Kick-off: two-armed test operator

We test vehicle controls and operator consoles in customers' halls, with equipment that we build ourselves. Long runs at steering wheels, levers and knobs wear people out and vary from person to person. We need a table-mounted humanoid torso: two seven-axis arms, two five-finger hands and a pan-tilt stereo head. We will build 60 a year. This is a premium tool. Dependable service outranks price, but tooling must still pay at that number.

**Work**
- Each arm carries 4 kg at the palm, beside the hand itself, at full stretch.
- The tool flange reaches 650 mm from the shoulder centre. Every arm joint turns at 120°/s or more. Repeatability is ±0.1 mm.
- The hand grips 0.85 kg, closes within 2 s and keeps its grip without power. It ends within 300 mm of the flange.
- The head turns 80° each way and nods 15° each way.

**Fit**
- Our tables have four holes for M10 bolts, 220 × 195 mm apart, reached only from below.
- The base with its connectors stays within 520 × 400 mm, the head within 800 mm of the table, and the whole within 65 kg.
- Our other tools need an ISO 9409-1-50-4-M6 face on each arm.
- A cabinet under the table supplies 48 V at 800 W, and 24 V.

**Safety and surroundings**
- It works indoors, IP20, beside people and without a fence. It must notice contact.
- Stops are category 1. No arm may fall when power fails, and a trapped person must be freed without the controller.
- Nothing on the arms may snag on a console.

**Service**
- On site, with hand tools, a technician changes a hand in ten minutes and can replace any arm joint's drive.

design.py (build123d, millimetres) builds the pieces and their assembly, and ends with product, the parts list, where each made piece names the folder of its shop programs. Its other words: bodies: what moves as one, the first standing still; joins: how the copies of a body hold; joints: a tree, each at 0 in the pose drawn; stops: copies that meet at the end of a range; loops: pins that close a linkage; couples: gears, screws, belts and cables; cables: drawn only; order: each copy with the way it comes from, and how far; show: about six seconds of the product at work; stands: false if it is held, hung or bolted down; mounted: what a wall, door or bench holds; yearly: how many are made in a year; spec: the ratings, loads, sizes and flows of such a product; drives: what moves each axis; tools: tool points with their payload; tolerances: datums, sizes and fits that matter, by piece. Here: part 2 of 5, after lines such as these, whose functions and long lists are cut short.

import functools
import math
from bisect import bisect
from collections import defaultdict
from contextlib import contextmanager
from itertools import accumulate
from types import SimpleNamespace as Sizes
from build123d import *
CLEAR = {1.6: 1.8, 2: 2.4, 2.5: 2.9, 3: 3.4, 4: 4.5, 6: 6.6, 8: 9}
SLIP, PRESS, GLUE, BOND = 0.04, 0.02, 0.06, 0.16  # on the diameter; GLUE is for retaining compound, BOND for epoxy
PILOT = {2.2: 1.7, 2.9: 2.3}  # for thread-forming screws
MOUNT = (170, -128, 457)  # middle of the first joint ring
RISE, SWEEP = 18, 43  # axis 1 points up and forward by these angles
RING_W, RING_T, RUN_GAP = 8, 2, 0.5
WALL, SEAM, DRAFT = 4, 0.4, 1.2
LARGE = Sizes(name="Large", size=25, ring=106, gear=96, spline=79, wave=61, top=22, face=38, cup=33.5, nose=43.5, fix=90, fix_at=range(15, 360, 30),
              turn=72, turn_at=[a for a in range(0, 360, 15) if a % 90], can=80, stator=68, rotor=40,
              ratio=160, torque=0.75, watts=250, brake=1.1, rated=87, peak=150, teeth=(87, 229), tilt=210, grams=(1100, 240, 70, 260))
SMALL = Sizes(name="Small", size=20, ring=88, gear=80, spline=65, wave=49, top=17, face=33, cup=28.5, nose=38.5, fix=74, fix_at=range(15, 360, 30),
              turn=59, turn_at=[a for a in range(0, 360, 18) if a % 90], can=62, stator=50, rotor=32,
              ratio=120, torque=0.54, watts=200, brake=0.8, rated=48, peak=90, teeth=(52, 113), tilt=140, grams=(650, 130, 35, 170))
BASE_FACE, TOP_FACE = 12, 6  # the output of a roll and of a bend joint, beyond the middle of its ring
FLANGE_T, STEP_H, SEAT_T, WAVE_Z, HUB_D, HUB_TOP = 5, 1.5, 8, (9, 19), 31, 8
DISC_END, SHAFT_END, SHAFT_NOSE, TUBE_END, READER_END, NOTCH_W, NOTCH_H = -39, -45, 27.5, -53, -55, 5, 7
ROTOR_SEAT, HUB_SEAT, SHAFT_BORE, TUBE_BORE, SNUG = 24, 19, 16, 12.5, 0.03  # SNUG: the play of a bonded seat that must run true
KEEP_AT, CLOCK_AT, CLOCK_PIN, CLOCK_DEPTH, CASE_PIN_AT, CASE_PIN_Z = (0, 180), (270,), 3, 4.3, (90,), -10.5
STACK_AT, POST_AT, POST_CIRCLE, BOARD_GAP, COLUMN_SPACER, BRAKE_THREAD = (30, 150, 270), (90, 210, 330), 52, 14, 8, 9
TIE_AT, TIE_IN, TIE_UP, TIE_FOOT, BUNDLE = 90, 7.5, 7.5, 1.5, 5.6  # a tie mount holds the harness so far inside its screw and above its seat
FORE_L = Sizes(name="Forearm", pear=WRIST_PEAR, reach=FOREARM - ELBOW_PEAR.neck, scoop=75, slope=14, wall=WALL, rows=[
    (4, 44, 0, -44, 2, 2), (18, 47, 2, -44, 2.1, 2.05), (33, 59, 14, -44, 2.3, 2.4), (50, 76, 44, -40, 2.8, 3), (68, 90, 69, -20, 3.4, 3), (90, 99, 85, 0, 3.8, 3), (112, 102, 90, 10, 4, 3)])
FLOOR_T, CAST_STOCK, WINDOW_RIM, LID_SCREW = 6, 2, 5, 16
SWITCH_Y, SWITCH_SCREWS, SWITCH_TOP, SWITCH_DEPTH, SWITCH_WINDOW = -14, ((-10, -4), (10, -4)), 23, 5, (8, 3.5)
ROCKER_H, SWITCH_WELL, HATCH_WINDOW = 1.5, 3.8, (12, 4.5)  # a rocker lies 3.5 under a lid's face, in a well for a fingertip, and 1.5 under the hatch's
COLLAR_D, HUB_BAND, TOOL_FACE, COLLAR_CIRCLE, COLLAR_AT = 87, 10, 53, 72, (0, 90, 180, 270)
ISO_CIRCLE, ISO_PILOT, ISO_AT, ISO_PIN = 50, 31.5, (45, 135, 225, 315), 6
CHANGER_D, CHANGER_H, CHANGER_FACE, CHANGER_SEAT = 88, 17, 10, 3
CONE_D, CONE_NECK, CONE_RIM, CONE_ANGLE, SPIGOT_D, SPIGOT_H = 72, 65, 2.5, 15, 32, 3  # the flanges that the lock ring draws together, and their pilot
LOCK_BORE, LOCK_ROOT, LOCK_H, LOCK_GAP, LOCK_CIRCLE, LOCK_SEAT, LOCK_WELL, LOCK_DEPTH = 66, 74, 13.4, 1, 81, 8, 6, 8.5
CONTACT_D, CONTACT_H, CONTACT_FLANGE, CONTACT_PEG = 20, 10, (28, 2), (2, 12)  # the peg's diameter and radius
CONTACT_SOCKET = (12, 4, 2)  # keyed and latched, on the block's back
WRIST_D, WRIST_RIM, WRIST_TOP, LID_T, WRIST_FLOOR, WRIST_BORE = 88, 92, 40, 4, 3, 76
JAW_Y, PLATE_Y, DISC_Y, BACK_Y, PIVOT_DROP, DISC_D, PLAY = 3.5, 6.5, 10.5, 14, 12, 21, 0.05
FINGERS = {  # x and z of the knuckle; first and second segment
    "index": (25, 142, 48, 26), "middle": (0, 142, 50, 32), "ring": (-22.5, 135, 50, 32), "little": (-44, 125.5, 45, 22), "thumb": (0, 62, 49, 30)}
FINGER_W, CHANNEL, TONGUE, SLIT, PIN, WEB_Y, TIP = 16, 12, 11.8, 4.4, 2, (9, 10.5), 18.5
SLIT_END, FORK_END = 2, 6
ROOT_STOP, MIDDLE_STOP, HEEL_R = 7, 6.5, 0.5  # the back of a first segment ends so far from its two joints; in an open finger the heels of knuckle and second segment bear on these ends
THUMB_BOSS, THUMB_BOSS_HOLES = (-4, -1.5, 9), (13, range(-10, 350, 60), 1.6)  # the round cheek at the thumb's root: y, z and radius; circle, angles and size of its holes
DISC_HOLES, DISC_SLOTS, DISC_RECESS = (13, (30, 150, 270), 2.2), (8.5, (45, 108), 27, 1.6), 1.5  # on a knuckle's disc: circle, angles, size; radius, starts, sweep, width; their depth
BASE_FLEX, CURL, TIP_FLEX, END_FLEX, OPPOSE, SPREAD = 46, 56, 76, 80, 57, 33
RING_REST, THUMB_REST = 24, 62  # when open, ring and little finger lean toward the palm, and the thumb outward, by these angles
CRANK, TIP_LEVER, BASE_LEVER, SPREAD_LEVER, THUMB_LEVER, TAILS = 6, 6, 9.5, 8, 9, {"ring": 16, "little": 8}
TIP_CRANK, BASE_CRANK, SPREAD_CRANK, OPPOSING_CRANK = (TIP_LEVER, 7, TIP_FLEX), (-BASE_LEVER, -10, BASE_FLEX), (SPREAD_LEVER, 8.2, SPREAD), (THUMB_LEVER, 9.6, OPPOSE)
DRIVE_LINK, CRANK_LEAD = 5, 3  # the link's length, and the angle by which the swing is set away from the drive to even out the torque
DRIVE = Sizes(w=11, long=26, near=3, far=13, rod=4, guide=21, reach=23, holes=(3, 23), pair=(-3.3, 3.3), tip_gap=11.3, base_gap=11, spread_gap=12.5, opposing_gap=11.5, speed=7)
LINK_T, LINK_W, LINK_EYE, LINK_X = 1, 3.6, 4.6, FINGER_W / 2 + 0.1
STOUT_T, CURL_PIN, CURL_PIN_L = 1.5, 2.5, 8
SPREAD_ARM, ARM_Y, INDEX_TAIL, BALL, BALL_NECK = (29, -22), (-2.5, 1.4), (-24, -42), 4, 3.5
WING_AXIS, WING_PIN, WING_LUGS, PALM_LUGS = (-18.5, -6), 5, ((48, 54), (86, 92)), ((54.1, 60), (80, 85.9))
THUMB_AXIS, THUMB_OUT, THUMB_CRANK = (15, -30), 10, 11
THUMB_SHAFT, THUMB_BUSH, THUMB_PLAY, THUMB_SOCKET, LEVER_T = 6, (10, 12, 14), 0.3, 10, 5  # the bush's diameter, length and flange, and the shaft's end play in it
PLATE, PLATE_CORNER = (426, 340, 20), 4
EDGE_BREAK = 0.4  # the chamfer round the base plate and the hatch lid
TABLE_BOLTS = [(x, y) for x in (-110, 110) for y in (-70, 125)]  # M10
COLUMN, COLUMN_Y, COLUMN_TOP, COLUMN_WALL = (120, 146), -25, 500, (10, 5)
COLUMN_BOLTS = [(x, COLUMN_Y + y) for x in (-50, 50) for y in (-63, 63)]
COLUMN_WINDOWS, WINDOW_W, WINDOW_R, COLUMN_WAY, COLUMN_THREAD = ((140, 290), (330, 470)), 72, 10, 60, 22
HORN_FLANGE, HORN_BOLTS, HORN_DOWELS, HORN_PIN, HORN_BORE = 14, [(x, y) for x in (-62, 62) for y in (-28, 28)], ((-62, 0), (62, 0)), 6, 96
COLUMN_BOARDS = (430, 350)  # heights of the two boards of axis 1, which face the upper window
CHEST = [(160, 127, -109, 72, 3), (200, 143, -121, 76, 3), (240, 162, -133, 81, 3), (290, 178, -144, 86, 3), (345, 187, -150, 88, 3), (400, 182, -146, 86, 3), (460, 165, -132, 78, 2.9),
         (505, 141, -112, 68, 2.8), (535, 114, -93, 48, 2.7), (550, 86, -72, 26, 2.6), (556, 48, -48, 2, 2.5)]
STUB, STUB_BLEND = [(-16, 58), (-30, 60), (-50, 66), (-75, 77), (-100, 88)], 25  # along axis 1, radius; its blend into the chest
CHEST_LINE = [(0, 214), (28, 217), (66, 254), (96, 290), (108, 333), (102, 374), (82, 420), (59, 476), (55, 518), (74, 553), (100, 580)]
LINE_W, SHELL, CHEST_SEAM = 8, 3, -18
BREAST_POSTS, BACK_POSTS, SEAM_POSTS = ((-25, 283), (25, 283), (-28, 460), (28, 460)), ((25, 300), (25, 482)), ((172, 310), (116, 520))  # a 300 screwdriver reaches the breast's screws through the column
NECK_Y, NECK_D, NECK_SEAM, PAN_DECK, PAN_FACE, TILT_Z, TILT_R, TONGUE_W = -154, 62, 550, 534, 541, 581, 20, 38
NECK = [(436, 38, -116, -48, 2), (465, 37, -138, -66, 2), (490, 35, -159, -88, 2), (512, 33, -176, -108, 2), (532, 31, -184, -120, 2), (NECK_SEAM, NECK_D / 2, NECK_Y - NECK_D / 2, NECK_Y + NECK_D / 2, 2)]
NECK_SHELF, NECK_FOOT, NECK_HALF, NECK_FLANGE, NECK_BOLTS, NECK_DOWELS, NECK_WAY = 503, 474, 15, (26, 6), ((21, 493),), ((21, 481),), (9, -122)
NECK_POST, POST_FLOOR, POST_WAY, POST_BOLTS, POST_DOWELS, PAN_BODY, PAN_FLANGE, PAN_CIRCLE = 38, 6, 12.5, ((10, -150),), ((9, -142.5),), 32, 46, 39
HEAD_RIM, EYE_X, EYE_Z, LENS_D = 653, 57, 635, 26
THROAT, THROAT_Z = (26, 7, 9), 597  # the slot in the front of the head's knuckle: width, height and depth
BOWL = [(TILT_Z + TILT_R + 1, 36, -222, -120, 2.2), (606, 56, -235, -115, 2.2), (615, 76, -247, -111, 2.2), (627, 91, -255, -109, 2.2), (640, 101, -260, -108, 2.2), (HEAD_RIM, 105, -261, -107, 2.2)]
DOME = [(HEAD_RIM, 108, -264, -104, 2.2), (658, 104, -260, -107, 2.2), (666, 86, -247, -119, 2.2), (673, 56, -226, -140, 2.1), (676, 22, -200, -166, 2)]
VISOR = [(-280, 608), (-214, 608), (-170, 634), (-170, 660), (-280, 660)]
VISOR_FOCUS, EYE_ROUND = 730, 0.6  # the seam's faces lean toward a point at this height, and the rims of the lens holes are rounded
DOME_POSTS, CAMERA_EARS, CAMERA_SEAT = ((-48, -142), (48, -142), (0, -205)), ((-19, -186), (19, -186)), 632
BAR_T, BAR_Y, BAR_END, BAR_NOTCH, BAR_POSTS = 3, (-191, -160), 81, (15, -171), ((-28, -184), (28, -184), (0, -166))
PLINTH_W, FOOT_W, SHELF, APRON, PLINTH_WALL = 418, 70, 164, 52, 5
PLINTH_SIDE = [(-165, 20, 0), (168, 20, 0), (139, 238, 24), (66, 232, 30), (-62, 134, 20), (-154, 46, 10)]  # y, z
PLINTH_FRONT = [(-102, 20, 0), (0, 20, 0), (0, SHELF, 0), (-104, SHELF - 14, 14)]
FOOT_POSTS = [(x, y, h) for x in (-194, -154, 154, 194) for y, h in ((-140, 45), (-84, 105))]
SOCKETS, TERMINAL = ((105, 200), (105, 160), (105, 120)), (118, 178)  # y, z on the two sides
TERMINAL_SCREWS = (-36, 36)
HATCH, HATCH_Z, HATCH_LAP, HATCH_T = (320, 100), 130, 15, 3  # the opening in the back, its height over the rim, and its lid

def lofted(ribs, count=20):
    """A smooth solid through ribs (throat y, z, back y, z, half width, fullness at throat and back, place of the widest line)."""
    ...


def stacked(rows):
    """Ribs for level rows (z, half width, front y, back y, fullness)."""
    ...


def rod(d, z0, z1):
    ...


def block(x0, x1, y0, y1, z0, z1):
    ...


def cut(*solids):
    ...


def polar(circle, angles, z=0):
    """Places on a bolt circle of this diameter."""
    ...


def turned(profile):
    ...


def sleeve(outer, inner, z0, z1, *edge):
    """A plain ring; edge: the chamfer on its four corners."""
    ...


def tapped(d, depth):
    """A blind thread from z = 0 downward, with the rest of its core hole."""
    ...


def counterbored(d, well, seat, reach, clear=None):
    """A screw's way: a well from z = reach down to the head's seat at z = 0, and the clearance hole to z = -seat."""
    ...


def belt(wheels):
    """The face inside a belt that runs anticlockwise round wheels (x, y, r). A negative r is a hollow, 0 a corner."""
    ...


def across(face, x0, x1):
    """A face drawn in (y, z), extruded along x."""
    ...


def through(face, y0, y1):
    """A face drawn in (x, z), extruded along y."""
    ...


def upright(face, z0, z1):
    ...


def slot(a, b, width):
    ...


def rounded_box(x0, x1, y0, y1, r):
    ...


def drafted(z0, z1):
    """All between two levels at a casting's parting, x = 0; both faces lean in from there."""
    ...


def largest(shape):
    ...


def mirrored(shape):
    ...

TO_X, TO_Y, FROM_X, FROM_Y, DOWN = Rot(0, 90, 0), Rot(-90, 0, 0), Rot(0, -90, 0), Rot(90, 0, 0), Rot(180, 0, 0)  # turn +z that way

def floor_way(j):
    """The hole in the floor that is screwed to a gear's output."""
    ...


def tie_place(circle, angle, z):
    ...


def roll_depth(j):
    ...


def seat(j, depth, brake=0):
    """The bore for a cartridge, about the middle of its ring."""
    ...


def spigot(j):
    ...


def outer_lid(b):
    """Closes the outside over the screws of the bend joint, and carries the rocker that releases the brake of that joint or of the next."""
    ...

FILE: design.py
def make_forearm_outer_lid():
    return outer_lid(FORE_L)


# ---------------------------------------------------------------- tool end
HUB_TOP_Z, COLLAR_BORE, COLLAR_DECK = BASE_FACE + FLOOR_T, 80, 11


def tool_hub_profile():
    pilot = (COLLAR_BORE - SLIP) / 2
    return [(SMALL.spline / 2, RING_W / 2, 0.4), (SMALL.ring / 2, RING_W / 2, 0.4), (SMALL.ring / 2, HUB_BAND, 0.4), (pilot, HUB_BAND), (pilot, HUB_TOP_Z, 0.6),
            (floor_way(SMALL) / 2, HUB_TOP_Z, 1), (floor_way(SMALL) / 2, BASE_FACE), (SMALL.spline / 2, BASE_FACE)]


def make_tool_hub():
    with BuildPart() as part:
        add(turned(tool_hub_profile()))
        with Locations(polar(SMALL.turn, SMALL.turn_at)):
            cut(rod(CLEAR[3], BASE_FACE, HUB_TOP_Z))
        with Locations(polar(SMALL.turn, CLOCK_AT)):
            cut(rod(CLOCK_PIN - PRESS, BASE_FACE, HUB_TOP_Z))
        with Locations(tie_place(SMALL.turn, TIE_AT, BASE_FACE)):
            cut(rod(3, 0, FLOOR_T))
        with Locations(polar(COLLAR_CIRCLE, COLLAR_AT)):
            cut(rod(4, RING_W / 2, HUB_TOP_Z))
    return part.part


def tool_collar_profile():
    deck = TOOL_FACE - COLLAR_DECK
    return [(COLLAR_BORE / 2, HUB_BAND, 0.5), (COLLAR_D / 2, HUB_BAND, 0.3), (COLLAR_D / 2, TOOL_FACE, 1.5), (ISO_PILOT / 2, TOOL_FACE, 0.5), (ISO_PILOT / 2, deck), (COLLAR_BORE / 2, deck)]


def make_tool_collar():
    """Its face is ISO 9409-1-50-4-M6. Its four screws are class 12.9 and drawn with 4.5 N m, so that it doesn't slip on the hub."""
    with BuildPart() as part:
        add(turned(tool_collar_profile()))
        with Locations(polar(ISO_CIRCLE, ISO_AT, TOOL_FACE)):
            cut(rod(6, -COLLAR_DECK, 0))
        with Locations(polar(ISO_CIRCLE, (0,), TOOL_FACE)):
            cut(rod(ISO_PIN - PRESS, -COLLAR_DECK, 0))
        with Locations(polar(COLLAR_CIRCLE, COLLAR_AT, TOOL_FACE - 4.5)):
            cut(counterbored(4, 8, COLLAR_DECK, 5))
    return part.part


def cone(d):
    """A flange's thickness at this diameter."""
    return CONE_RIM + (CONE_D - d) / 2 * math.tan(math.radians(CONE_ANGLE))


CONTACT_SEAT = CHANGER_FACE - SPIGOT_H - 2 * CONTACT_FLANGE[1]


def changer_profile():
    pilot = (ISO_PILOT - SLIP) / 2
    return [(CONTACT_D / 2, -4), (pilot, -4, 0.5), (pilot, 0), (CONE_NECK / 2, 0, 0.5), (CONE_NECK / 2, CHANGER_FACE - cone(CONE_NECK)), (CONE_D / 2, CHANGER_FACE - CONE_RIM), (CONE_D / 2, CHANGER_FACE, 0.3),
            (SPIGOT_D / 2, CHANGER_FACE, 0.6), (SPIGOT_D / 2, CONTACT_SEAT), (CONTACT_D / 2, CONTACT_SEAT, 0.4)]


def peg_hole():
    return Pos(0, CONTACT_PEG[1]) * rod(CONTACT_PEG[0] + 0.1, -20, 20)


def make_changer():
    """The arm's half of the flat changer: a cone flange, the seat of the hand's pilot, and the hole for the dowel that clocks the hand."""
    with BuildPart() as part:
        add(turned(changer_profile()))
        with Locations(polar(ISO_CIRCLE, ISO_AT, CHANGER_SEAT)):
            cut(counterbored(6, 11, CHANGER_SEAT, 10))
        with Locations(polar(ISO_CIRCLE, (0,))):
            cut(rod(ISO_PIN + SNUG, 0, CHANGER_FACE))
        cut(peg_hole())
    return part.part


def lock_profile():
    return [(LOCK_BORE / 2, -LOCK_H / 2, 0.4), (CHANGER_D / 2, -LOCK_H / 2, 0.6), (CHANGER_D / 2, LOCK_H / 2, 0.6), (LOCK_BORE / 2, LOCK_H / 2, 0.4)]


def lock_groove():
    """From its mouth down one flank, along the root and up the other."""
    return [(d / 2, k * cone(d)) for d, k in ((LOCK_BORE - 1, -1), (LOCK_ROOT, -1), (LOCK_ROOT, 1), (LOCK_BORE - 1, 1))]


LOCK_SCREW, LOCK_THREAD = Pos(LOCK_CIRCLE / 2, LOCK_SEAT, 0) * TO_Y, Pos(-LOCK_CIRCLE / 2, LOCK_GAP / 2, 0) * FROM_Y


def make_lock_half():
    """Two of these, drawn together by their screws, wedge the hand's flange onto the changer's with about 14 kN; the faces stay shut up to 240 N m."""
    with BuildPart() as part:
        add(turned(lock_profile()))
        cut(turned(lock_groove()), block(-50, 50, -50, LOCK_GAP / 2, -10, 10))
        cut(LOCK_SCREW * counterbored(3, LOCK_WELL, LOCK_SEAT, 20), LOCK_THREAD * tapped(3, LOCK_DEPTH))
    return part.part


def contact_block():
    """Its flange lies on z = 0 and sets the height of the contacts; its peg clocks them. The lead is plugged on its back."""
    (wide, deep, high), back = CONTACT_SOCKET, CONTACT_FLANGE[1] - CONTACT_H
    with BuildPart() as part:
        add([rod(CONTACT_FLANGE[0], 0, CONTACT_FLANGE[1]), rod(CONTACT_D - GLUE, back + high, 0), Pos(0, CONTACT_PEG[1]) * rod(CONTACT_PEG[0], -2, 0)])
        add(block(-wide / 2, wide / 2, -deep / 2, deep / 2, back, back + high))
    return part.part


# ---------------------------------------------------------------- frame
SIDES = {"right": -1, "left": 1}  # the robot's own sides, along x


def axis_one(k):
    return Vector(k, 0, 0).rotate(Axis.Y, -k * RISE).rotate(Axis.Z, -k * SWEEP)


def mount(k):
    return Plane(origin=(k * MOUNT[0], *MOUNT[1:]), z_dir=axis_one(k), x_dir=Vector(0, 0, 1).cross(axis_one(k))).location


def horn_frame(k):
    """As mount, but turned until y leans away from the column's face."""
    return Plane(origin=(k * MOUNT[0], *MOUNT[1:]), z_dir=axis_one(k), x_dir=Vector(k, 0, 0).cross(axis_one(k))).location


HORN_LEAN = math.degrees(math.acos(axis_one(1).X))
HORN_FOOT = Pos(0, 0, -(MOUNT[0] - COLUMN[0] / 2) / axis_one(1).X) * Rot(-HORN_LEAN, 0, 0)
HORN_SEAT, HORN_BOSS = HORN_FLANGE - 3, -roll_depth(LARGE) - FLANGE_T - SEAT_T


def horn_flange():
    (x, y), r = HORN_BOLTS[-1], 11
    return belt([(x, -y, r), (x, y, r), (0, 40, 42), (-x, y, r), (-x, -y, r), (0, -40, 42)])


def horn_room():
    return turned([(0, -280), (HORN_BORE / 2, -280), (HORN_BORE / 2, HORN_BOSS, 0.5), (0, HORN_BOSS)])


def make_shoulder_mount():
    """Carries the first cartridge on the column; one casting serves both sides."""
    with BuildPart() as part:
        add([rod(LARGE.ring, -240, -RING_W / 2), spigot(LARGE), HORN_FOOT * (upright(horn_flange(), 0, 20) & drafted(-10, HORN_FLANGE))])
        cut(HORN_FOOT * block(-200, 200, -300, 300, -200, 0), horn_room(), seat(LARGE, roll_depth(LARGE)))
        with Locations(polar(LARGE.fix, LARGE.fix_at, HORN_BOSS)):
            cut(rod(3, 0, SEAT_T))
        with Locations(polar(LARGE.fix, CASE_PIN_AT, HORN_BOSS)):
            cut(rod(CLOCK_PIN + SNUG, 0, SEAT_T))
        with Locations([HORN_FOOT * Pos(x, y, HORN_SEAT) for x, y in HORN_BOLTS]):
            cut(counterbored(6, 12, HORN_SEAT, 4))
        with Locations([HORN_FOOT * Pos(x, y) for x, y in HORN_DOWELS]):
            cut(rod(HORN_PIN + 0.03, 0, HORN_FLANGE))
    return part.part


def make_base_plate():
    with BuildPart() as part:
        with BuildSketch():
            RectangleRounded(*PLATE[:2], PLATE_CORNER)
        extrude(amount=PLATE[2])
        chamfer(part.edges().filter_by(Plane.XY), EDGE_BREAK)
        with Locations(*TABLE_BOLTS):
            cut(rod(10, 0, PLATE[2]))
        with Locations([Pos(x, y, 9) * DOWN for x, y in COLUMN_BOLTS]):
            cut(counterbored(8, 15, PLATE[2], 9))
        with Locations([(x, y, PLATE[2]) for x, y, _ in FOOT_POSTS]):
            cut(tapped(4, 10))
    return part.part


COLUMN_FRONT, COLUMN_BACK = COLUMN_Y - COLUMN[1] / 2, COLUMN_Y + COLUMN[1] / 2


def column_section():
    """The extrusion's outline and its hollow, with a land for a screw in each corner."""
    x, y, (side, face), land = COLUMN[0] / 2, COLUMN[1] / 2, COLUMN_WALL, 18
    quarter = [(x - side, y - land), (x - land, y - land), (x - land, y - face)]
    hollow = [*quarter, *((-a, b) for a, b in quarter[::-1])]
    return [(x, y), (-x, y), (-x, -y), (x, -y)], [*hollow, *((-a, -b) for a, b in hollow)]


def column_board(k):
    """A board of axis 1 stands on the column's front wall as the others do behind their cartridge; this is that cartridge's frame."""
    return Pos(0, COLUMN_FRONT + COLUMN_WALL[1], COLUMN_BOARDS[k > 0]) * FROM_Y * Pos(0, 0, -READER_END)


def on_column(places):
    """On the front wall; z points out of it."""
    return [Pos(x, COLUMN_FRONT, z) * FROM_Y for x, z in both(places)]


def make_column():
    outer, hollow = column_section()
    with BuildPart() as part:
        with BuildSketch(Plane((0, COLUMN_Y, PLATE[2]))):
            Polygon(*outer, align=None)
            Polygon(*hollow, align=None, mode=Mode.SUBTRACT)
        extrude(amount=COLUMN_TOP - PLATE[2])
        cut(*(through(rounded_box(-WINDOW_W / 2, WINDOW_W / 2, z0, z1, WINDOW_R), COLUMN_BACK - 10, COLUMN_BACK) for z0, z1 in COLUMN_WINDOWS))
        with Locations([Pos(x, y, PLATE[2]) * DOWN for x, y in COLUMN_BOLTS]):
            cut(tapped(8, COLUMN_THREAD))
        for k in SIDES.values():
            with Locations(horn_frame(k) * HORN_FOOT):
                cut(rod(COLUMN_WAY, -COLUMN_WALL[0], 0), *(Pos(x, y, 0) * rod(6, -COLUMN_WALL[0], 0) for x, y in HORN_BOLTS))
                cut(*(Pos(x, y, 0) * rod(HORN_PIN - PRESS, -COLUMN_WALL[0], 0) for x, y in HORN_DOWELS))
            with Locations([column_board(k) * post for post in polar(POST_CIRCLE, POST_AT, READER_END)]):
                cut(rod(3, 0, COLUMN_WALL[1]))
        with Locations([Pos(x, COLUMN_FRONT, z) * TO_Y for x, z in BREAST_POSTS]):
            cut(rod(CLEAR[3], 0, COLUMN_WALL[1]))
        for places, d in ((NECK_BOLTS, 4), (NECK_DOWELS, CLOCK_PIN - PRESS)):
            cut(*(at * rod(d, -COLUMN_WALL[1], 0) for at in on_column(places)))
        with Locations([Pos(x, COLUMN_BACK, z) * FROM_Y for x, z in both(BACK_POSTS)]):
            cut(rod(4, 0, COLUMN_WALL[1]))
    return part.part


def both(points):
    return [(k * x, z) for x, z in points for k in (-1, 1)]


# ---------------------------------------------------------------- plinth and chest
def plinth_profile(wheels, wall):
    return belt([(y, z, r - wall) if r else (y + (wall if y < -50 else -wall), z - wall, 0) for y, z, r in wheels])


def plinth_side(k, y, z):
    """A place on a side wall, which leans by the draft; z points out of it."""
    return Pos(k * (PLINTH_W / 2 - (z - PLATE[2]) * math.tan(math.radians(DRAFT))), y, z) * Rot(0, k * (90 - DRAFT), 0)


def plinth_hull(wall=0):
    with BuildPart() as part:
        add(across(plinth_profile(PLINTH_SIDE, wall), -PLINTH_W, PLINTH_W))
        for k in SIDES.values():
            split(bisect_by=Plane(plinth_side(k, 0, 0)).offset(-wall), keep=Keep.BOTTOM)
        fillet([e for e in part.edges() if abs(e.center().X) > FOOT_W and e.center().Z > PLATE[2] + 1], 8 - wall)
    return part.part


def plinth_body(wall=0):
    """Two sloping feet with an apron between them; with a wall, the room inside."""
    inner = PLINTH_W / 2 - FOOT_W + wall
    with BuildPart() as part:
        add(plinth_hull(wall))
        cut(block(-inner, inner, -200, -70, 0, 200))
        add(across(plinth_profile(PLINTH_FRONT, wall), 2 * wall - inner - PLINTH_WALL, inner + PLINTH_WALL - 2 * wall))
    return part.part


TERMINAL_AT, SOCKETS_AT = plinth_side(-1, *TERMINAL), [plinth_side(1, y, z) for y, z in SOCKETS]
FEET_AT, FOOT_GRIP, SOCKET_HOLE = [Pos(x, y, PLATE[2] + h) for x, y, h in FOOT_POSTS], 4, 16.5


def plinth_back():
    """The middle of the hatch, on the leaning back wall; z points out of it."""
    (y0, z0, _), (y1, z1, r) = PLINTH_SIDE[1:3]
    lean = math.degrees(math.atan2(y0 - y1, z1 - z0) - math.asin(r / math.hypot(y0 - y1, z1 - z0)))
    return Pos(0, y0, z0) * Rot(lean, 0, 0) * Pos(0, 0, HATCH_Z) * TO_Y


HATCH_AT, HATCH_SCREWS = plinth_back(), [(i * (HATCH[0] + HATCH_LAP) / 2, k * (HATCH[1] + HATCH_LAP) / 2) for i in (-1, 1) for k in (-1, 1)]


def hatch_wheels():
    (x, y), r = HATCH_SCREWS[-1], HATCH_LAP / 2
    return [(x, -y, r), (x, y, r), (-x, y, r), (-x, -y, r)]


HATCH_SWITCH, HATCH_SWITCH_SCREWS = HATCH_AT * Pos(0, -SWITCH_Y, -SWITCH_TOP), [(x, y - SWITCH_Y) for x, y in SWITCH_SCREWS]


def switch_wheels(window):
    (x, y), r = window, 0.5
    return [(x - r, r - y, r), (x - r, y - r, r), (r - x, y - r, r), (r - x, r - y, r)]


def make_hatch_lid():
    """Opens the way to the sockets' nuts and the terminal block's wires, and carries the brake release switch of both axes 1"""
    with BuildPart() as part:
        extrude(belt(hatch_wheels()), HATCH_T, dir=(0, 0, 1))
        chamfer(part.edges().filter_by(Plane.XY), EDGE_BREAK)
        with Locations(*HATCH_SCREWS):
            cut(rod(CLEAR[4], 0, HATCH_T))
        with Locations(*HATCH_SWITCH_SCREWS):
            cut(rod(CLEAR[2], 0, HATCH_T))
        cut(upright(belt(switch_wheels(HATCH_WINDOW)), 0, HATCH_T))
    return part.part


def plinth_casting():
    apron, middle = PLINTH_W / 2 - FOOT_W - PLINTH_WALL, (PLINTH_W - FOOT_W) / 2
    bosses = [at * upright(slot((0, 0), (math.copysign(13, at.position.X * (abs(at.position.X) - middle)), 0), 12), 0, 40) for at in FEET_AT]
    with BuildPart() as part:
        add(plinth_body())
        cut(plinth_body(PLINTH_WALL).cut(*bosses))
        cut(block(-COLUMN[0] / 2 - 1, COLUMN[0] / 2 + 1, COLUMN_FRONT - 1, COLUMN_BACK + 1, 0, 300), block(-apron, apron, -130, -90, 0, APRON), TERMINAL_AT * block(-31, 31, -7, 7, -8, 1))
        cut(HATCH_AT * upright(rounded_box(-HATCH[0] / 2, HATCH[0] / 2, -HATCH[1] / 2, HATCH[1] / 2, 12), -8, 1))
    return part.part


def make_plinth():
    with BuildPart() as part:
        add(plinth_casting())
        with Locations(FEET_AT):
            cut(Pos(0, 0, FOOT_GRIP) * counterbored(4, 8.5, FOOT_GRIP, 30))
        with Locations(SOCKETS_AT):
            cut(rod(SOCKET_HOLE, -PLINTH_WALL - 1, 1))
        with Locations([TERMINAL_AT * Pos(x, 0) for x in TERMINAL_SCREWS]):
            cut(rod(3, -PLINTH_WALL - 1, 1))
        with Locations([HATCH_AT * Pos(x, y) for x, y in HATCH_SCREWS]):
            cut(rod(4, -PLINTH_WALL - 1, 1))
    return part.part


def shrunk(rows, wall, floor=False, roof=False):
    """Level rows moved inward by a wall; floor and roof close that end."""
    out = []
    for k, (z, half, front, back, full) in enumerate(rows):
        p, q = rows[max(k - 1, 0)], rows[min(k + 1, len(rows) - 1)]
        lean = math.atan2((q[1] - p[1] + p[2] - q[2]) / 2, q[0] - p[0])
        lift = wall * (floor if k == 0 else -roof if k == len(rows) - 1 else math.sin(lean))
        step = wall * math.cos(lean) * (1 if lift else 1 / math.cos(lean) ** 2)
        out.append((z + lift, half - step, front + step, back - step, full))
    return out


def stub(wall=0):
    with BuildPart() as part:
        with BuildSketch(Plane.XZ):
            with BuildLine():
                flare = Spline([(r - wall, z) for z, r in STUB])
                Polyline(flare @ 1, (0, STUB[-1][0]), (0, STUB[0][0] - wall), *([(STUB[0][1] - wall - 0.5, STUB[0][0] - wall)] if wall else []), flare @ 0)
            make_face()
        revolve(axis=Axis.Z)
    return part.part


SEAM_GRIP, BACK_GRIP = 5, 6


@functools.cache
def chest_skin():
    with BuildPart() as part:
        add(lofted(stacked(CHEST)))
        add(lofted(stacked(NECK), 10))
        add([mount(k) * stub() for k in SIDES.values()])
        fillet([flare.edges().sort_by(SortBy.LENGTH)[-1] for flare in part.faces().filter_by(GeomType.REVOLUTION)], STUB_BLEND)
    return part.part


@functools.cache
def chest_shell():
    """Chest, shoulders and neck as one hollow skin with its posts, from which the shells are cut."""
    posts = [*(Pos(x, COLUMN_FRONT, z) * FROM_Y for x, z in BREAST_POSTS), *(Pos(x, COLUMN_BACK, z) * TO_Y for x, z in both(BACK_POSTS))]
    seams = [Pos(x, CHEST_SEAM, z) * TO_Y for x, z in both(SEAM_POSTS)]
    with BuildPart() as room:
        add(lofted(stacked(shrunk(CHEST, SHELL, roof=True))))
        add(lofted(stacked(shrunk(NECK, SHELL)), 10))
        add([mount(k) * stub(SHELL) for k in SIDES.values()])
        cut(*(at * rod(12, 0, 70) for at in posts), *(at * upright(slot((0, 0), (math.copysign(20, at.position.X), 0), 13), -16, 110) for at in seams))
    with BuildPart() as part:
        add(chest_skin())
        cut(room.part)
        cut(plinth_body(-0.5), *(mount(k) * rod(LARGE.ring + 2, -45, 0) for k in SIDES.values()))
        with Locations(posts[:len(BREAST_POSTS)]):
            cut(rod(PILOT[2.9], 0, 10))
        with Locations(posts[len(BREAST_POSTS):]):
            cut(Pos(0, 0, BACK_GRIP) * counterbored(4, 8.5, BACK_GRIP, 70))
        with Locations(seams):
            cut(rod(PILOT[2.9], -12, 0), Pos(0, 0, SEAM_GRIP) * counterbored(3, 7, SEAM_GRIP, 120))
    return part.part


def breast(grow):
    """All that lies within the dark line, widened by grow, in front of the side seam."""
    line = Edge.make_spline([Vector(x, z) for x, z in [*((-x, z) for x, z in CHEST_LINE[:0:-1]), *CHEST_LINE]])
    edge = Edge.make_spline([line @ (t / 80) + (line % (t / 80)).rotate(Axis.Z, -90) * grow for t in range(81)])
    return through(Face(Wire([edge, Edge.make_line(edge @ 1, edge @ 0)])), -260, CHEST_SEAM + (1 if grow > LINE_W / 2 else 0))


def make_breast_panel():
    with BuildPart() as part:
        add(chest_shell())
        add(breast(-LINE_W / 2), mode=Mode.INTERSECT)
        with Locations((0, NECK_Y, 0)):
            cut(rod(NECK_D - 2 * SHELL + 0.2, PAN_DECK, NECK_SEAM + 1))
    return part.part


def make_chest_trim():
    """A square bead that is bonded round the breast panel, stiffens its edge and fills the seam."""
    with BuildPart() as part:
        add(chest_skin())
        cut(lofted(stacked(shrunk(CHEST, LINE_W, roof=True))))
        add(breast(LINE_W / 2), mode=Mode.INTERSECT)
        cut(Pos(0, 2, 0) * breast(0.1 - LINE_W / 2))
    return part.part


@functools.cache
def make_left_flank():
    with BuildPart() as part:
        add(chest_shell())
        add(block(SEAM / 2, 260, -260, CHEST_SEAM, 0, 600), mode=Mode.INTERSECT)
        cut(breast(LINE_W / 2 + 0.3))
    return largest(part.part)


def make_right_flank():
    return mirrored(make_left_flank())


@functools.cache
def make_left_back_shell():
    with BuildPart() as part:
        add(chest_shell())
        add(block(SEAM / 2, 260, CHEST_SEAM, 200, 0, 600), mode=Mode.INTERSECT)
    return part.part


def make_right_back_shell():
    return mirrored(make_left_back_shell())


# ---------------------------------------------------------------- neck and head
PAN, TILT = Pos(0, NECK_Y, 0), Pos(0, NECK_Y, TILT_Z) * TO_X
FORK_FLOOR, PAN_SCREWS, TILT_SCREWS, SERVO_BACK, CHEEK_SEAT = PAN_FACE + 4, 17, 12, -13, 26
TILT_BODY, TILT_GROOVE = 26, (4, 4.5)  # the servo's leads slide in along a groove so wide and deep


def neck_way(z0, z1):
    """The slot in which the head's cables rise to the pan servo's bore."""
    return upright(slot((0, NECK_WAY[1]), (0, NECK_Y - 20), NECK_WAY[0]), z0, z1)


def make_neck_bracket():
    """Reaches from the column's front wall into the neck."""
    (wing, thick), tip = NECK_FLANGE, NECK_Y - 1
    with BuildPart() as part:
        add(across(belt([(COLUMN_FRONT, NECK_FOOT, 0), (COLUMN_FRONT, NECK_SHELF, 0), (tip, NECK_SHELF, 0), (tip, NECK_SHELF - 6, 0), (COLUMN_FRONT - 26, NECK_FOOT, 0)]), -NECK_HALF, NECK_HALF))
        add(block(-wing, wing, COLUMN_FRONT - thick, COLUMN_FRONT, NECK_FOOT, NECK_SHELF))
        cut(neck_way(NECK_FOOT, NECK_SHELF))
        for places, d in ((NECK_BOLTS, CLEAR[4]), (NECK_DOWELS, CLOCK_PIN + SNUG)):
            cut(*(at * rod(d, 0, thick) for at in on_column(places)))
        for places, d in ((POST_BOLTS, 4), (POST_DOWELS, CLOCK_PIN - PRESS)):
            cut(*(Pos(x, y) * rod(d, NECK_FOOT, NECK_SHELF) for x, y in both(places)))
    return part.part

def neck_post_profile():
    bore, floor, under = PAN_BODY / 2 + 0.05, NECK_SHELF + POST_FLOOR, PAN_DECK - 7
    return [(POST_WAY / 2, NECK_SHELF, 0.5), (NECK_POST / 2, NECK_SHELF, 0.5), (NECK_POST / 2, under), (PAN_FLANGE / 2, under), (PAN_FLANGE / 2, PAN_DECK, 0.4), (bore, PAN_DECK, 0.4),
            (bore, floor), (POST_WAY / 2, floor)]


POST_BEVEL = [(-3, NECK_SHELF), (-NECK_POST / 2, NECK_SHELF + 13)]


def make_neck_post():
    """A cup for the pan servo, which is lowered through the neck; its front is bevelled to clear the shell."""
    with BuildPart() as part:
        add(turned(neck_post_profile()))
        cut(across(belt([(*POST_BEVEL[0], 0), (*POST_BEVEL[1], 0), (POST_BEVEL[1][0], NECK_SHELF, 0)]), -30, 30))
        with Locations(polar(PAN_CIRCLE, STACK_AT, PAN_DECK)):
            cut(tapped(2, 5))
        for places, d in ((POST_BOLTS, CLEAR[4]), (POST_DOWELS, CLOCK_PIN + SNUG)):
            cut(*(Pos(x, y - NECK_Y) * rod(d, NECK_SHELF, NECK_SHELF + POST_FLOOR) for x, y in both(places)))
    return part.part


def make_neck_fork():
    skirt, half = TILT_Z - 2, TONGUE_W / 2
    with BuildPart() as part:
        add([PAN * rod(NECK_D, NECK_SEAM + RUN_GAP, TILT_Z + TILT_R), PAN * rod(NECK_D - 2 * SHELL - 1.5, PAN_FACE, NECK_SEAM + 1)])
        add(across(belt([(NECK_Y - 32, PAN_FACE, 0), (NECK_Y + 32, PAN_FACE, 0), (NECK_Y + 32, skirt, 0), (NECK_Y, TILT_Z, TILT_R), (NECK_Y - 32, skirt, 0)]), -40, 40), mode=Mode.INTERSECT)
        with Locations(PAN):
            cut(rod(36, FORK_FLOOR, 620), rod(9, PAN_FACE, FORK_FLOOR), block(-half, half, -22, 22, TILT_Z - TILT_R - 4, 620), block(-half, half, -40, 40, skirt, 620), block(-5, 5, 0, 28, NECK_SEAM + 2, 620))
            with Locations(polar(PAN_SCREWS, STACK_AT)):
                cut(rod(CLEAR[2.5], PAN_FACE, FORK_FLOOR))
        with Locations(TILT):
            cut(rod(5.1, -40, 0), *(at * counterbored(2.5, 5, 10, 10) for at in polar(TILT_SCREWS, STACK_AT, CHEEK_SEAT)))
    return part.part


def camera_ears():
    return [Pos(k * EYE_X + x, y, CAMERA_SEAT) for k in (-1, 1) for x, y in CAMERA_EARS]


DOME_SEAT, BAR_AT = HEAD_RIM - 8, Pos(0, 0, CAMERA_SEAT - BAR_T)


def bar_wheels():
    (front, back), (half, root), r = BAR_Y, BAR_NOTCH, 1

    def notch(x):
        return [(x - half - r, front + r, r), (x - half + 0.5, root - 0.5, -0.5), (x + half - 0.5, root - 0.5, -0.5), (x + half + r, front + r, r)]
    return [(r - BAR_END, front + r, r), *notch(-EYE_X), *notch(EYE_X), (BAR_END - r, front + r, r), (BAR_END - 8, back - 8, 8), (8 - BAR_END, back - 8, 8)]


def make_camera_bar():
    """Keeps the two cameras true to each other."""
    with BuildPart() as part:
        extrude(belt(bar_wheels()), BAR_T, dir=(0, 0, 1))
        with Locations(*BAR_POSTS):
            cut(rod(CLEAR[3], 0, BAR_T))
        with Locations([BAR_AT.inverse() * ear for ear in camera_ears()]):
            cut(rod(2, -BAR_T, 0))
    return part.part


def visor_zone():
    """What the visor takes of the bowl. Their seam runs square through the wall, so that neither ends in a feather edge."""
    (front, low), _, (back, high), (_, top), _ = VISOR
    focus, window = Vector(0, back, VISOR_FOCUS), lofted(stacked(BOWL), 12) & across(belt([(y, z, 0) for y, z in VISOR]), -120, 120)
    seam = [edge for face in window.faces().filter_by(GeomType.BSPLINE) for edge in face.edges() if max((edge @ 0).Z, (edge @ 1).Z) < high + 1]

    def level(z):
        return Wire([Edge.make_spline([focus + (p - focus) * ((z - focus.Z) / (p.Z - focus.Z)) for p in edge.positions([n / 12 for n in range(13)])]) for edge in seam]).close()
    return block(-120, 120, front, back, low - 1, top) - Solid.make_loft([level(low - 10), level(top + 10)], True)


def make_head_bowl():
    posts = [*(BAR_AT * Pos(x, y) * rod(9, -40, 0) for x, y in BAR_POSTS), *(Pos(x, y, 0) * rod(10, 590, DOME_SEAT) for x, y in DOME_POSTS)]
    half, floor = TONGUE_W / 2 - 0.3, BOWL[0][0]
    with BuildPart() as part:
        add(lofted(stacked(BOWL), 12))
        cut(lofted(stacked(shrunk(BOWL, 2.5, floor=True)), 12).cut(*posts))
        cut(visor_zone())
        add(across(belt([(NECK_Y, TILT_Z, TILT_R), (NECK_Y + TILT_R, floor + 1, 0), (NECK_Y - TILT_R, floor + 1, 0)]), -half, half))
        cut(through(slot(*both([((THROAT[0] - THROAT[1]) / 2, THROAT_Z)]), THROAT[1]), NECK_Y - TILT_R, NECK_Y - TILT_R + THROAT[2]))
        with Locations(TILT):
            cut(rod(TILT_BODY + 0.3, SERVO_BACK, half), rod(5.2, -half, 0), *(Pos(x, 0, SERVO_BACK - 3) * DOWN * counterbored(2.5, 5, 4, 5) for x in (-8, 8)))
        with Locations(PAN):
            cut(upright(slot((-2, 25), (2, 25), 7), floor - 1, floor + 6), rod(5, TILT_Z, floor + 6))
            cut(block(0, half, -TILT_GROOVE[0] / 2, TILT_GROOVE[0] / 2, TILT_Z, TILT_Z + TILT_BODY / 2 + TILT_GROOVE[1]))
        with Locations([BAR_AT * Pos(x, y) for x, y in BAR_POSTS]):
            cut(rod(PILOT[2.9], -12, 0))
        with Locations([Pos(x, y, DOME_SEAT - 4) * DOWN for x, y in DOME_POSTS]):
            cut(counterbored(3, 6.5, 4, 50))
    return part.part


def make_visor():
    with BuildPart() as part:
        add(lofted(stacked(BOWL), 12))
        cut(lofted(stacked(shrunk(BOWL, 2.5, floor=True)), 12))
        add(Pos(0, -0.1, 0.05) * visor_zone(), mode=Mode.INTERSECT)
        with Locations([Pos(k * EYE_X, -200, EYE_Z) * FROM_Y for k in (-1, 1)]):
            cut(rod(LENS_D + 1, 0, 80))
        fillet([edge for face in part.faces().sort_by(SortBy.AREA)[-2:] for rim in face.inner_wires() for edge in rim.edges()], EYE_ROUND)
    return part.part


def make_head_lid():
    with BuildPart() as part:
        add(lofted(stacked(DOME), 10))
        cut(lofted(stacked([(z - SHELL, half - 2, front + 2, back - 2, full) for z, half, front, back, full in DOME]), 10))
        with Locations([(x, y, DOME_SEAT) for x, y in DOME_POSTS]):
            add(rod(8, 0, 15))
        for x, y in DOME_POSTS:
            add(Pos(x, y, 0) * rod(7.9, DOME_SEAT + 10, 690) & lofted(stacked([(z - 1, *rest) for z, *rest in DOME]), 10))
            cut(Pos(x, y, DOME_SEAT) * rod(PILOT[2.9], 0, 10))
    return part.part


def camera():
    with BuildPart() as part:
        add([block(-14.5, 14.5, -202, -172, EYE_Z - 12, EYE_Z + 12), block(-22, 22, -190, -182, CAMERA_SEAT, CAMERA_SEAT + 2)])
        add(Pos(0, -202, EYE_Z) * FROM_Y * turned([(0, 0), (LENS_D / 2, 0), (LENS_D / 2, 36), (LENS_D / 2 - 3, 36), (LENS_D / 2 - 5, 33), (0, 34)]))
        with Locations(*CAMERA_EARS):
            cut(rod(2.4, CAMERA_SEAT, CAMERA_SEAT + 2))
    return part.part


def pan_servo():
    with BuildPart() as part:
        add(turned([(4.5, PAN_DECK - 18), (PAN_BODY / 2, PAN_DECK - 18), (PAN_BODY / 2, PAN_DECK), (PAN_FLANGE / 2, PAN_DECK), (PAN_FLANGE / 2, PAN_DECK + 2),
                    (12.03, PAN_DECK + 2), (12.03, PAN_DECK - 4), (4.5, PAN_DECK - 4)]))
        with Locations(polar(PAN_CIRCLE, STACK_AT)):
            cut(rod(2.4, PAN_DECK, PAN_DECK + 2))
    return part.part


def servo_output(d, bore, z0, z1, circle):
    with BuildPart() as part:
        add(sleeve(d, bore, z0, z1) if bore else rod(d, z0, z1))
        with Locations(polar(circle, STACK_AT)):
            cut(rod(2.5, z1 - 6, z1))
    return part.part


def tilt_servo():
    with BuildPart() as part:
        add(turned([(0, SERVO_BACK), (TILT_BODY / 2, SERVO_BACK), (TILT_BODY / 2, 17), (9.03, 17), (9.03, 11), (0, 11)]))
        with Locations((-8, 0), (8, 0)):
            cut(rod(2.5, SERVO_BACK, SERVO_BACK + 6))
    return part.part


def socket():
    return turned([(0, -14), (8, -14), (8, 0), (12, 0), (12, 4), (10, 4), (10, 24), (6, 32), (0, 32)])


def terminal_block():
    with BuildPart() as part:
        add([block(-30, 30, -6, 6, -12, 16), block(-40, 40, -6, 6, 0, 2.5)])
        with Locations([(x, 0) for x in TERMINAL_SCREWS]):
            cut(rod(CLEAR[3], 0, 3))
        with GridLocations(7, 0, 8, 1):
            cut(block(-2, 2, -4, 1, 9, 16))
    return part.part


# ---------------------------------------------------------------- fingers: drawn about the joint at their root, z along the finger, y to its back
RUN, EYE_PLAY, TIGHT, SWELL = PIN + 0.05, 0.03, PIN, 0.05  # a grooved pin runs in a cheek or a link's eye, and its swell is pressed into the third hole
CRANK_PIN = PIN + PRESS / 2  # a ground pin, pressed into the rod's fork or the crank


def swung(point, angle):
    return tuple(Vector(*point).rotate(Axis.Z, angle))[:2]


def palm_crank(flex):
    """A link's pin on the palm side of the segment that it turns."""
    return swung((-CRANK, 0), -flex / 2)


def back_crank(flex, next_flex):
    """Its other pin, behind the joint before; the two chords are equal."""
    return swung((CRANK * math.sin(math.radians(next_flex / 2)) / math.sin(math.radians(flex / 2)), 0), flex / 2)


KNUCKLE_PIN, MIDDLE_PIN, FIRST_PIN, END_PIN = back_crank(CURL, TIP_FLEX), palm_crank(TIP_FLEX), back_crank(TIP_FLEX, END_FLEX), palm_crank(END_FLEX)
MIDDLE_LOBE = 2.8
ROOT_HEEL = [(WEB_Y[1] - HEEL_R, ROOT_STOP - HEEL_R, HEEL_R), (*KNUCKLE_PIN, ROOT_STOP - KNUCKLE_PIN[1])]  # the wheels of a knuckle's heel, as the open finger sees them
PAD, SMALL_PAD, PAD_CORNER, PAD_Y, END_FACE = (15, 22, 3), (11, 10, 2), 3, TIP_LEVER - DRIVE.far, 9
NEAR_HOLES, FAR_HOLES = [(x, z) for z in DRIVE.holes for x in DRIVE.pair], [(x, DRIVE.holes[1]) for x in DRIVE.pair]  # a drive's threads, on the rod's side and behind the motor


def crank_pin(crank, angle=0):
    """Where a drive's link is pinned to the piece that it turns, across and along the rod."""
    _, radius, flex = crank
    return swung((radius, 0), angle - flex / 2 + math.copysign(CRANK_LEAD, radius))


def pin_hole(d, y, z, x0=-FINGER_W, x1=FINGER_W):
    return Pos(0, y, z) * TO_X * rod(d, x0, x1)


def first_segment(length, driven=False, thumb=False):
    """A channel that holds the lead-screw drive; both ends of its back are stops. driven: with a crank for the drive in the palm; thumb: with round cheeks, and a notch for the lead."""
    pin, half, (inner, back), end = crank_pin(BASE_CRANK), FINGER_W / 2, WEB_Y, length - MIDDLE_STOP
    front, rear = (length - DRIVE.tip_gap - z for z in DRIVE.holes)
    with BuildPart() as part:
        add(across(belt([THUMB_BOSS if thumb else (0, 0, 5), (7.5, ROOT_STOP - 2.2, -2.2), (back, ROOT_STOP, 0), (back, end, 0), (inner - 0.1, end + 1.6, -1.6),
                         (FIRST_PIN[0], length + FIRST_PIN[1], 2.6), (0, length, 3), (PAD_Y + 1, length - 6.5, -3), (PAD_Y + 2, length - 16, 2),
                         (PAD_Y - 2, 10.5, -2) if driven or thumb else (PAD_Y + 2, 10.5, 2), *([(*pin, 2.8)] if driven else [])]), -half, half))
        cut(block(-CHANNEL / 2, CHANNEL / 2, -15, inner, -15, length + 15))
        cut(pin_hole(RUN, 0, 0), pin_hole(RUN, 0, length), pin_hole(TIGHT, FIRST_PIN[0], length + FIRST_PIN[1]))
        if driven:
            cut(pin_hole(TIGHT, *pin))
        if thumb:
            circle, angles, d = THUMB_BOSS_HOLES
            cut(*(pin_hole(d, THUMB_BOSS[0] + y, THUMB_BOSS[1] + z) for y, z in (swung((circle / 2, 0), a) for a in angles)))
            cut(through(slot((0, 0), (0, ROOT_STOP + 2), 3.2), 0, 15))
        with Locations([Pos(x, 0, z) * TO_Y for x in DRIVE.pair for z in (front, rear)]):
            cut(rod(CLEAR[1.6], 0, 15))
        with Locations([(x, 0, 0) for x in (-4.5, -1.5, 1.5, 4.5)]):
            cut(through(slot((0, rear + 3.7), (0, front - 3.7), 1.6), back - 0.4, 15))
    return part.part


def make_index_first_segment():
    return first_segment(FINGERS["index"][2], True)


def make_long_first_segment():
    """For the middle and the ring finger."""
    return first_segment(FINGERS["middle"][2], True)


def make_little_first_segment():
    return first_segment(FINGERS["little"][2])


def make_thumb_first_segment():
    return first_segment(FINGERS["thumb"][2], thumb=True)


def second_segment(length):
    """Its slit crank takes the drive's link, and ends in the heel that stops the open joint."""
    pin, half = crank_pin(TIP_CRANK), TONGUE / 2
    with BuildPart() as part:
        add(across(belt([(*pin, MIDDLE_STOP + pin[1]), (WEB_Y[1] - HEEL_R, HEEL_R - MIDDLE_STOP, HEEL_R), (5.5, length - 9, 2.5), (0, length, 4.5), (*MIDDLE_PIN, MIDDLE_LOBE), (0, 0, 4.2)]), -half, half))
        cut(pin_hole(TIGHT, 0, 0), pin_hole(TIGHT, 0, length), pin_hole(CURL_PIN, *MIDDLE_PIN), pin_hole(TIGHT, *pin))
        cut(block(-SLIT / 2, SLIT / 2, -15, 15, -15, SLIT_END))
    return part.part


def pad_place(length):
    """A pad's place on the flat of a second segment's palm side, a little nearer the root than the middle; z points out of it."""
    along = Vector(-MIDDLE_PIN[0], length - MIDDLE_PIN[1])
    lean = math.degrees(math.atan2(along.X, along.Y) - math.asin((4.5 - MIDDLE_LOBE) / along.length))
    return Pos(0, *MIDDLE_PIN) * Rot(-lean, 0, 0) * Pos(0, -MIDDLE_LOBE, along.length / 2 - 2.7) * FROM_Y


def make_index_second_segment():
    return second_segment(FINGERS["index"][3])


def make_long_second_segment():
    return second_segment(FINGERS["middle"][3])


def make_little_second_segment():
    return second_segment(FINGERS["little"][3])


def make_thumb_second_segment():
    return second_segment(FINGERS["thumb"][3])


STUB_BOX = (-4, 4, -1.5, 2.5, END_FACE, 14)


def make_end_segment():
    half = FINGER_W / 2
    with BuildPart() as part:
        add([across(belt([(0, 0, 4.2), (4.5, 5, 1.5), (6, END_FACE, 0), (-7, END_FACE, 0), (*END_PIN, 2.4)]), -half, half), block(*STUB_BOX)])
        cut(pin_hole(RUN, 0, 0), pin_hole(TIGHT, *END_PIN))
        cut(block(-CHANNEL / 2, CHANNEL / 2, -15, 15, -15, FORK_END))
    return part.part


def fingertip_skin():
    return lofted(stacked([(END_FACE, 8, -7.5, 6, 2.6), (12.5, 7.6, -7.3, 5.6, 2.5), (15.5, 6.3, -6, 4.6, 2.3), (17.5, 4.2, -4, 3, 2.1), (TIP, 1.8, -1.8, 1.2, 2)]), 10)


def fingertip_pocket():
    x0, x1, y0, y1, z0, z1 = STUB_BOX
    return block(x0 - 0.05, x1 + 0.05, y0 - 0.05, y1 + 0.05, z0, z1 + 0.1)


def make_fingertip():
    with BuildPart() as part:
        add(fingertip_skin())
        cut(fingertip_pocket())
    return part.part


def grip_pad(size):
    with BuildPart() as part:
        with BuildSketch():
            RectangleRounded(*size[:2], PAD_CORNER)
        extrude(amount=size[2])
    return part.part


def make_large_pad():
    return grip_pad(PAD)


def make_small_pad():
    return grip_pad(SMALL_PAD)


def link_wheels(length, pin=PIN):
    waist, eye = LINK_W / 2 + 3, (LINK_EYE + pin - PIN) / 2
    return [(0, 0, eye), (3.2, -waist, -3), (length - 3.2, -waist, -3), (length, 0, eye), (length - 3.2, waist, -3), (3.2, waist, -3)]


def flat_link(wheels, length, thick, pin):
    """A flat bar with two eyes, from the origin along x."""
    with BuildPart() as part:
        extrude(belt(wheels), thick, dir=(0, 0, 1))
        with Locations((0, 0), (length, 0)):
            cut(rod(pin + EYE_PLAY, 0, thick))
    return part.part


def coupling_link(length, thick=LINK_T, pin=PIN):
    return flat_link(link_wheels(length, pin), length, thick, pin)


DRIVE_LINK_WHEELS = [(x, 0, DRIVE.rod / 2) for x in (0, DRIVE_LINK)]


def make_drive_link():
    """Lies in the fork of a drive's rod, and runs greased on two hardened pins."""
    return flat_link(DRIVE_LINK_WHEELS, DRIVE_LINK, STOUT_T, PIN)


def long_link_length(finger):
    return math.dist(KNUCKLE_PIN, (MIDDLE_PIN[0], FINGERS[finger][2] + MIDDLE_PIN[1]))


def short_link_length(finger):
    return math.dist(FIRST_PIN, (END_PIN[0], FINGERS[finger][3] + END_PIN[1]))


def make_ring_curl_link():
    return coupling_link(long_link_length("ring"), STOUT_T, CURL_PIN)


def make_little_curl_link():
    return coupling_link(long_link_length("little"), STOUT_T, CURL_PIN)


def make_thumb_curl_link():
    return coupling_link(long_link_length("thumb"), STOUT_T, CURL_PIN)


def make_index_tip_link():
    return coupling_link(short_link_length("index"))


def make_long_tip_link():
    return coupling_link(short_link_length("middle"))


def make_little_tip_link():
    return coupling_link(short_link_length("little"))


def make_thumb_tip_link():
    return coupling_link(short_link_length("thumb"))


def pivot(finger):
    """Where a finger spreads, as x and z in the palm."""
    return FINGERS[finger][0], FINGERS[finger][1] - PIVOT_DROP


def tail_pin(finger):
    return pivot(finger)[0], pivot(finger)[1] - TAILS[finger]


def make_spread_link():
    return coupling_link(math.dist(tail_pin("ring"), tail_pin("little")))


def opposing_cranks():
    """The pins of the crossed link that turns the wing against the thumb, each about its own axis, with the hand flat."""
    gap = Vector(*THUMB_AXIS) - Vector(*WING_AXIS)
    square = math.degrees(math.atan2(gap.Y, gap.X) + math.asin(2 * THUMB_CRANK / gap.length))
    return swung((0, THUMB_CRANK), square + OPPOSE / 2), swung((0, -THUMB_CRANK), square - OPPOSE / 2)


THUMB_PIN, WING_CRANK = opposing_cranks()
OPPOSING_LENGTH = (Vector(*THUMB_AXIS) + Vector(*THUMB_PIN) - Vector(*WING_AXIS) - Vector(*WING_CRANK)).length


def make_opposing_link():
    return coupling_link(OPPOSING_LENGTH)


LOCK_PIN_Z, SCREW_SEAT, BRIDGE_Z, TAIL_Z = -PIVOT_DROP - 12.5, JAW_Y + 1.2, -6.4, -DRIVE.base_gap - DRIVE.holes[1] + 1
ARM_BALL, TAIL_BALL = [(x, z - PIVOT_DROP) for x, z in (swung((SPREAD_ARM[0], 0), SPREAD_ARM[1]), INDEX_TAIL)]


def disc_slot():
    radius, _, sweep, width = DISC_SLOTS
    return upright(Face(Wire([Edge.make_circle(radius, start_angle=0, end_angle=sweep)]).offset_2d(width / 2)), BACK_Y - DISC_RECESS, BACK_Y)


def knuckle(tail, holes, curls=True):
    """A fork that straddles the palm's edge, with the round boss on the back of the hand; tail: the outline of its front jaw; curls: it holds the curl links."""
    half, bridge, jaw = TONGUE / 2, BRIDGE_Z, PLATE_Y - PLAY
    heel = [(*swung((y, z), RING_REST * curls), r) for y, z, r in ROOT_HEEL]
    with BuildPart() as part:
        add(across(belt([(JAW_Y, bridge, 0), (BACK_Y, bridge, 0), (BACK_Y - 1.5, -1.2, 1.5), *heel, (0, 0, 4.6)]), -half, half))
        add(through(belt([(half, bridge + 1, 0), (-half, bridge + 1, 0), *tail]), JAW_Y, jaw))
        cut(pin_hole(TIGHT, 0, 0), *([pin_hole(CURL_PIN, *swung(KNUCKLE_PIN, RING_REST))] if curls else []))
        with Locations(Pos(0, 0, -PIVOT_DROP) * TO_Y):
            add(rod(DISC_D, DISC_Y + PLAY, BACK_Y))
            cut(rod(3 - PRESS / 2, 0, BACK_Y))
            with Locations(polar(*DISC_HOLES[:2])):
                cut(rod(DISC_HOLES[2], BACK_Y - DISC_RECESS, BACK_Y))
            cut(*(Rot(0, 0, start) * disc_slot() for start in DISC_SLOTS[1]))
        with Locations(from_back(holes)):
            cut(rod(TIGHT, 0, jaw))
    return part.part


def drive_knuckle(tail, holes):
    """Its tail carries the drive of the base joint."""
    with BuildPart() as part:
        add(knuckle(tail, holes, curls=False))
        with Locations(from_back([(x, -DRIVE.base_gap - z) for x, z in FAR_HOLES], SCREW_SEAT)):
            cut(counterbored(1.6, 3.3, 2, 2))
    return part.part


def make_drive_knuckle():
    """For the middle finger, which a pin keeps from spreading."""
    return drive_knuckle([(0, TAIL_Z, TONGUE / 2)], [(0, LOCK_PIN_Z)])


def make_right_index_knuckle():
    """Its tail goes on to the ball link."""
    half = TONGUE / 2
    return drive_knuckle([(-half - 3, TAIL_Z - 5.5, -3), (*TAIL_BALL, 2.8), (0, TAIL_Z - 4, half)], [TAIL_BALL])


def make_left_index_knuckle():
    return mirrored(make_right_index_knuckle())


def make_ring_knuckle():
    tail = -PIVOT_DROP - TAILS["ring"]
    return knuckle([(-0.9, -PIVOT_DROP, 5), (0, tail, 3), (0.9, -PIVOT_DROP, 5)], [(0, tail)])


def make_right_little_knuckle():
    """Its arm is the spread drive's crank, and ends in a ball that stays near the wing's hinge axis, so that opposition leaves the spread alone."""
    half, root, tail = TONGUE / 2, -PIVOT_DROP - 3, -PIVOT_DROP - TAILS["little"]
    with BuildPart() as part:
        add(knuckle([(-half, tail + 2, 0), (0, tail, 3), (half, tail + 2, 0)], [(0, tail)]))
        add([block(-half, half, ARM_Y[0], JAW_Y, root, BRIDGE_Z + 3), through(belt([(half, BRIDGE_Z, 0), (half, root, 0), (half + 3, root - 2.5, 0), (*ARM_BALL, 2.8)]), *ARM_Y)])
        with Locations(Pos(0, 0, -PIVOT_DROP) * from_back([crank_pin(SPREAD_CRANK)])[0]):
            cut(rod(TIGHT, *ARM_Y))
        with Locations(from_back([ARM_BALL])):
            cut(rod(TIGHT, *ARM_Y))
        with Locations(from_back([(0, -PIVOT_DROP)])):
            cut(rod(3 - PRESS / 2, ARM_Y[0], JAW_Y))
    return part.part


def make_left_little_knuckle():
    return mirrored(make_right_little_knuckle())


THUMB_FOOT, OPPOSING_Z, LEVER_Z = WRIST_TOP + 1, WING_LUGS[0][0] - LINK_T - 0.1, WRIST_TOP + 1 - THUMB_BUSH[1] - THUMB_PLAY - LEVER_T
BASE_PIN, LEVER_PIN = Pos(0, 0, THUMB_FOOT + 3) * TO_Y, Pos(0, 0, LEVER_Z + LEVER_T / 2) * TO_X  # across the thumb's shaft


def thumb_root(k=1):
    """The thumb's first joint on its base; k is -1 in a left hand."""
    return Pos(k * THUMB_OUT, 0, FINGERS["thumb"][1]) * Rot(0, 0, -90 * k) * Rot(-THUMB_REST, 0, 0)


def make_right_thumb_base():
    half, top = TONGUE / 2, FINGERS["thumb"][1]
    heel = [((thumb_root() * Pos(0, y, z)).position, r) for y, z, r in ROOT_HEEL]
    with BuildPart() as part:
        add(through(belt([(-5.5, THUMB_FOOT, 0), (8, THUMB_FOOT, 0), *((at.X, at.Z, r) for at, r in heel), (THUMB_OUT, top, 4.6), (-3.5, top - 8, 2)]), -half, half))
        add(block(THUMB_PIN[0] - 2.8, 2, -half, THUMB_PIN[1] + 2.8, THUMB_FOOT, OPPOSING_Z - 0.1))
        cut(thumb_root() * pin_hole(TIGHT, 0, 0), thumb_root() * pin_hole(CURL_PIN, *KNUCKLE_PIN))
        cut(rod(THUMB_SHAFT + 0.02, THUMB_FOOT, THUMB_FOOT + THUMB_SOCKET + 0.5), Pos(*THUMB_PIN) * rod(TIGHT, THUMB_FOOT, OPPOSING_Z), BASE_PIN * rod(TIGHT, -20, 20))
    return part.part


def make_left_thumb_base():
    return mirrored(make_right_thumb_base())


def thumb_shaft_profile():
    top = THUMB_FOOT + THUMB_SOCKET
    return [(0, LEVER_Z), (THUMB_SHAFT / 2, LEVER_Z, 0.4), (THUMB_SHAFT / 2, top, 0.4), (0, top)]


def make_thumb_shaft():
    """Runs in the lid's bush and takes all that bends the thumb."""
    with BuildPart() as part:
        add(turned(thumb_shaft_profile()))
        cut(BASE_PIN * rod(TIGHT, -5, 5), LEVER_PIN * rod(TIGHT, -5, 5))
    return part.part


def make_right_thumb_lever():
    """Pinned to the shaft under the lid; it is the opposing drive's crank."""
    pin = crank_pin(OPPOSING_CRANK)[::-1]
    with BuildPart() as part:
        add(upright(belt([(0, 0, 5.5), (*pin, 2.8)]), LEVER_Z, LEVER_Z + LEVER_T))
        cut(rod(THUMB_SHAFT + 0.02, 0, WRIST_TOP), Pos(*pin) * rod(TIGHT, 0, WRIST_TOP), LEVER_PIN * rod(TIGHT, -20, 20))
    return part.part


def make_left_thumb_lever():
    return mirrored(make_right_thumb_lever())
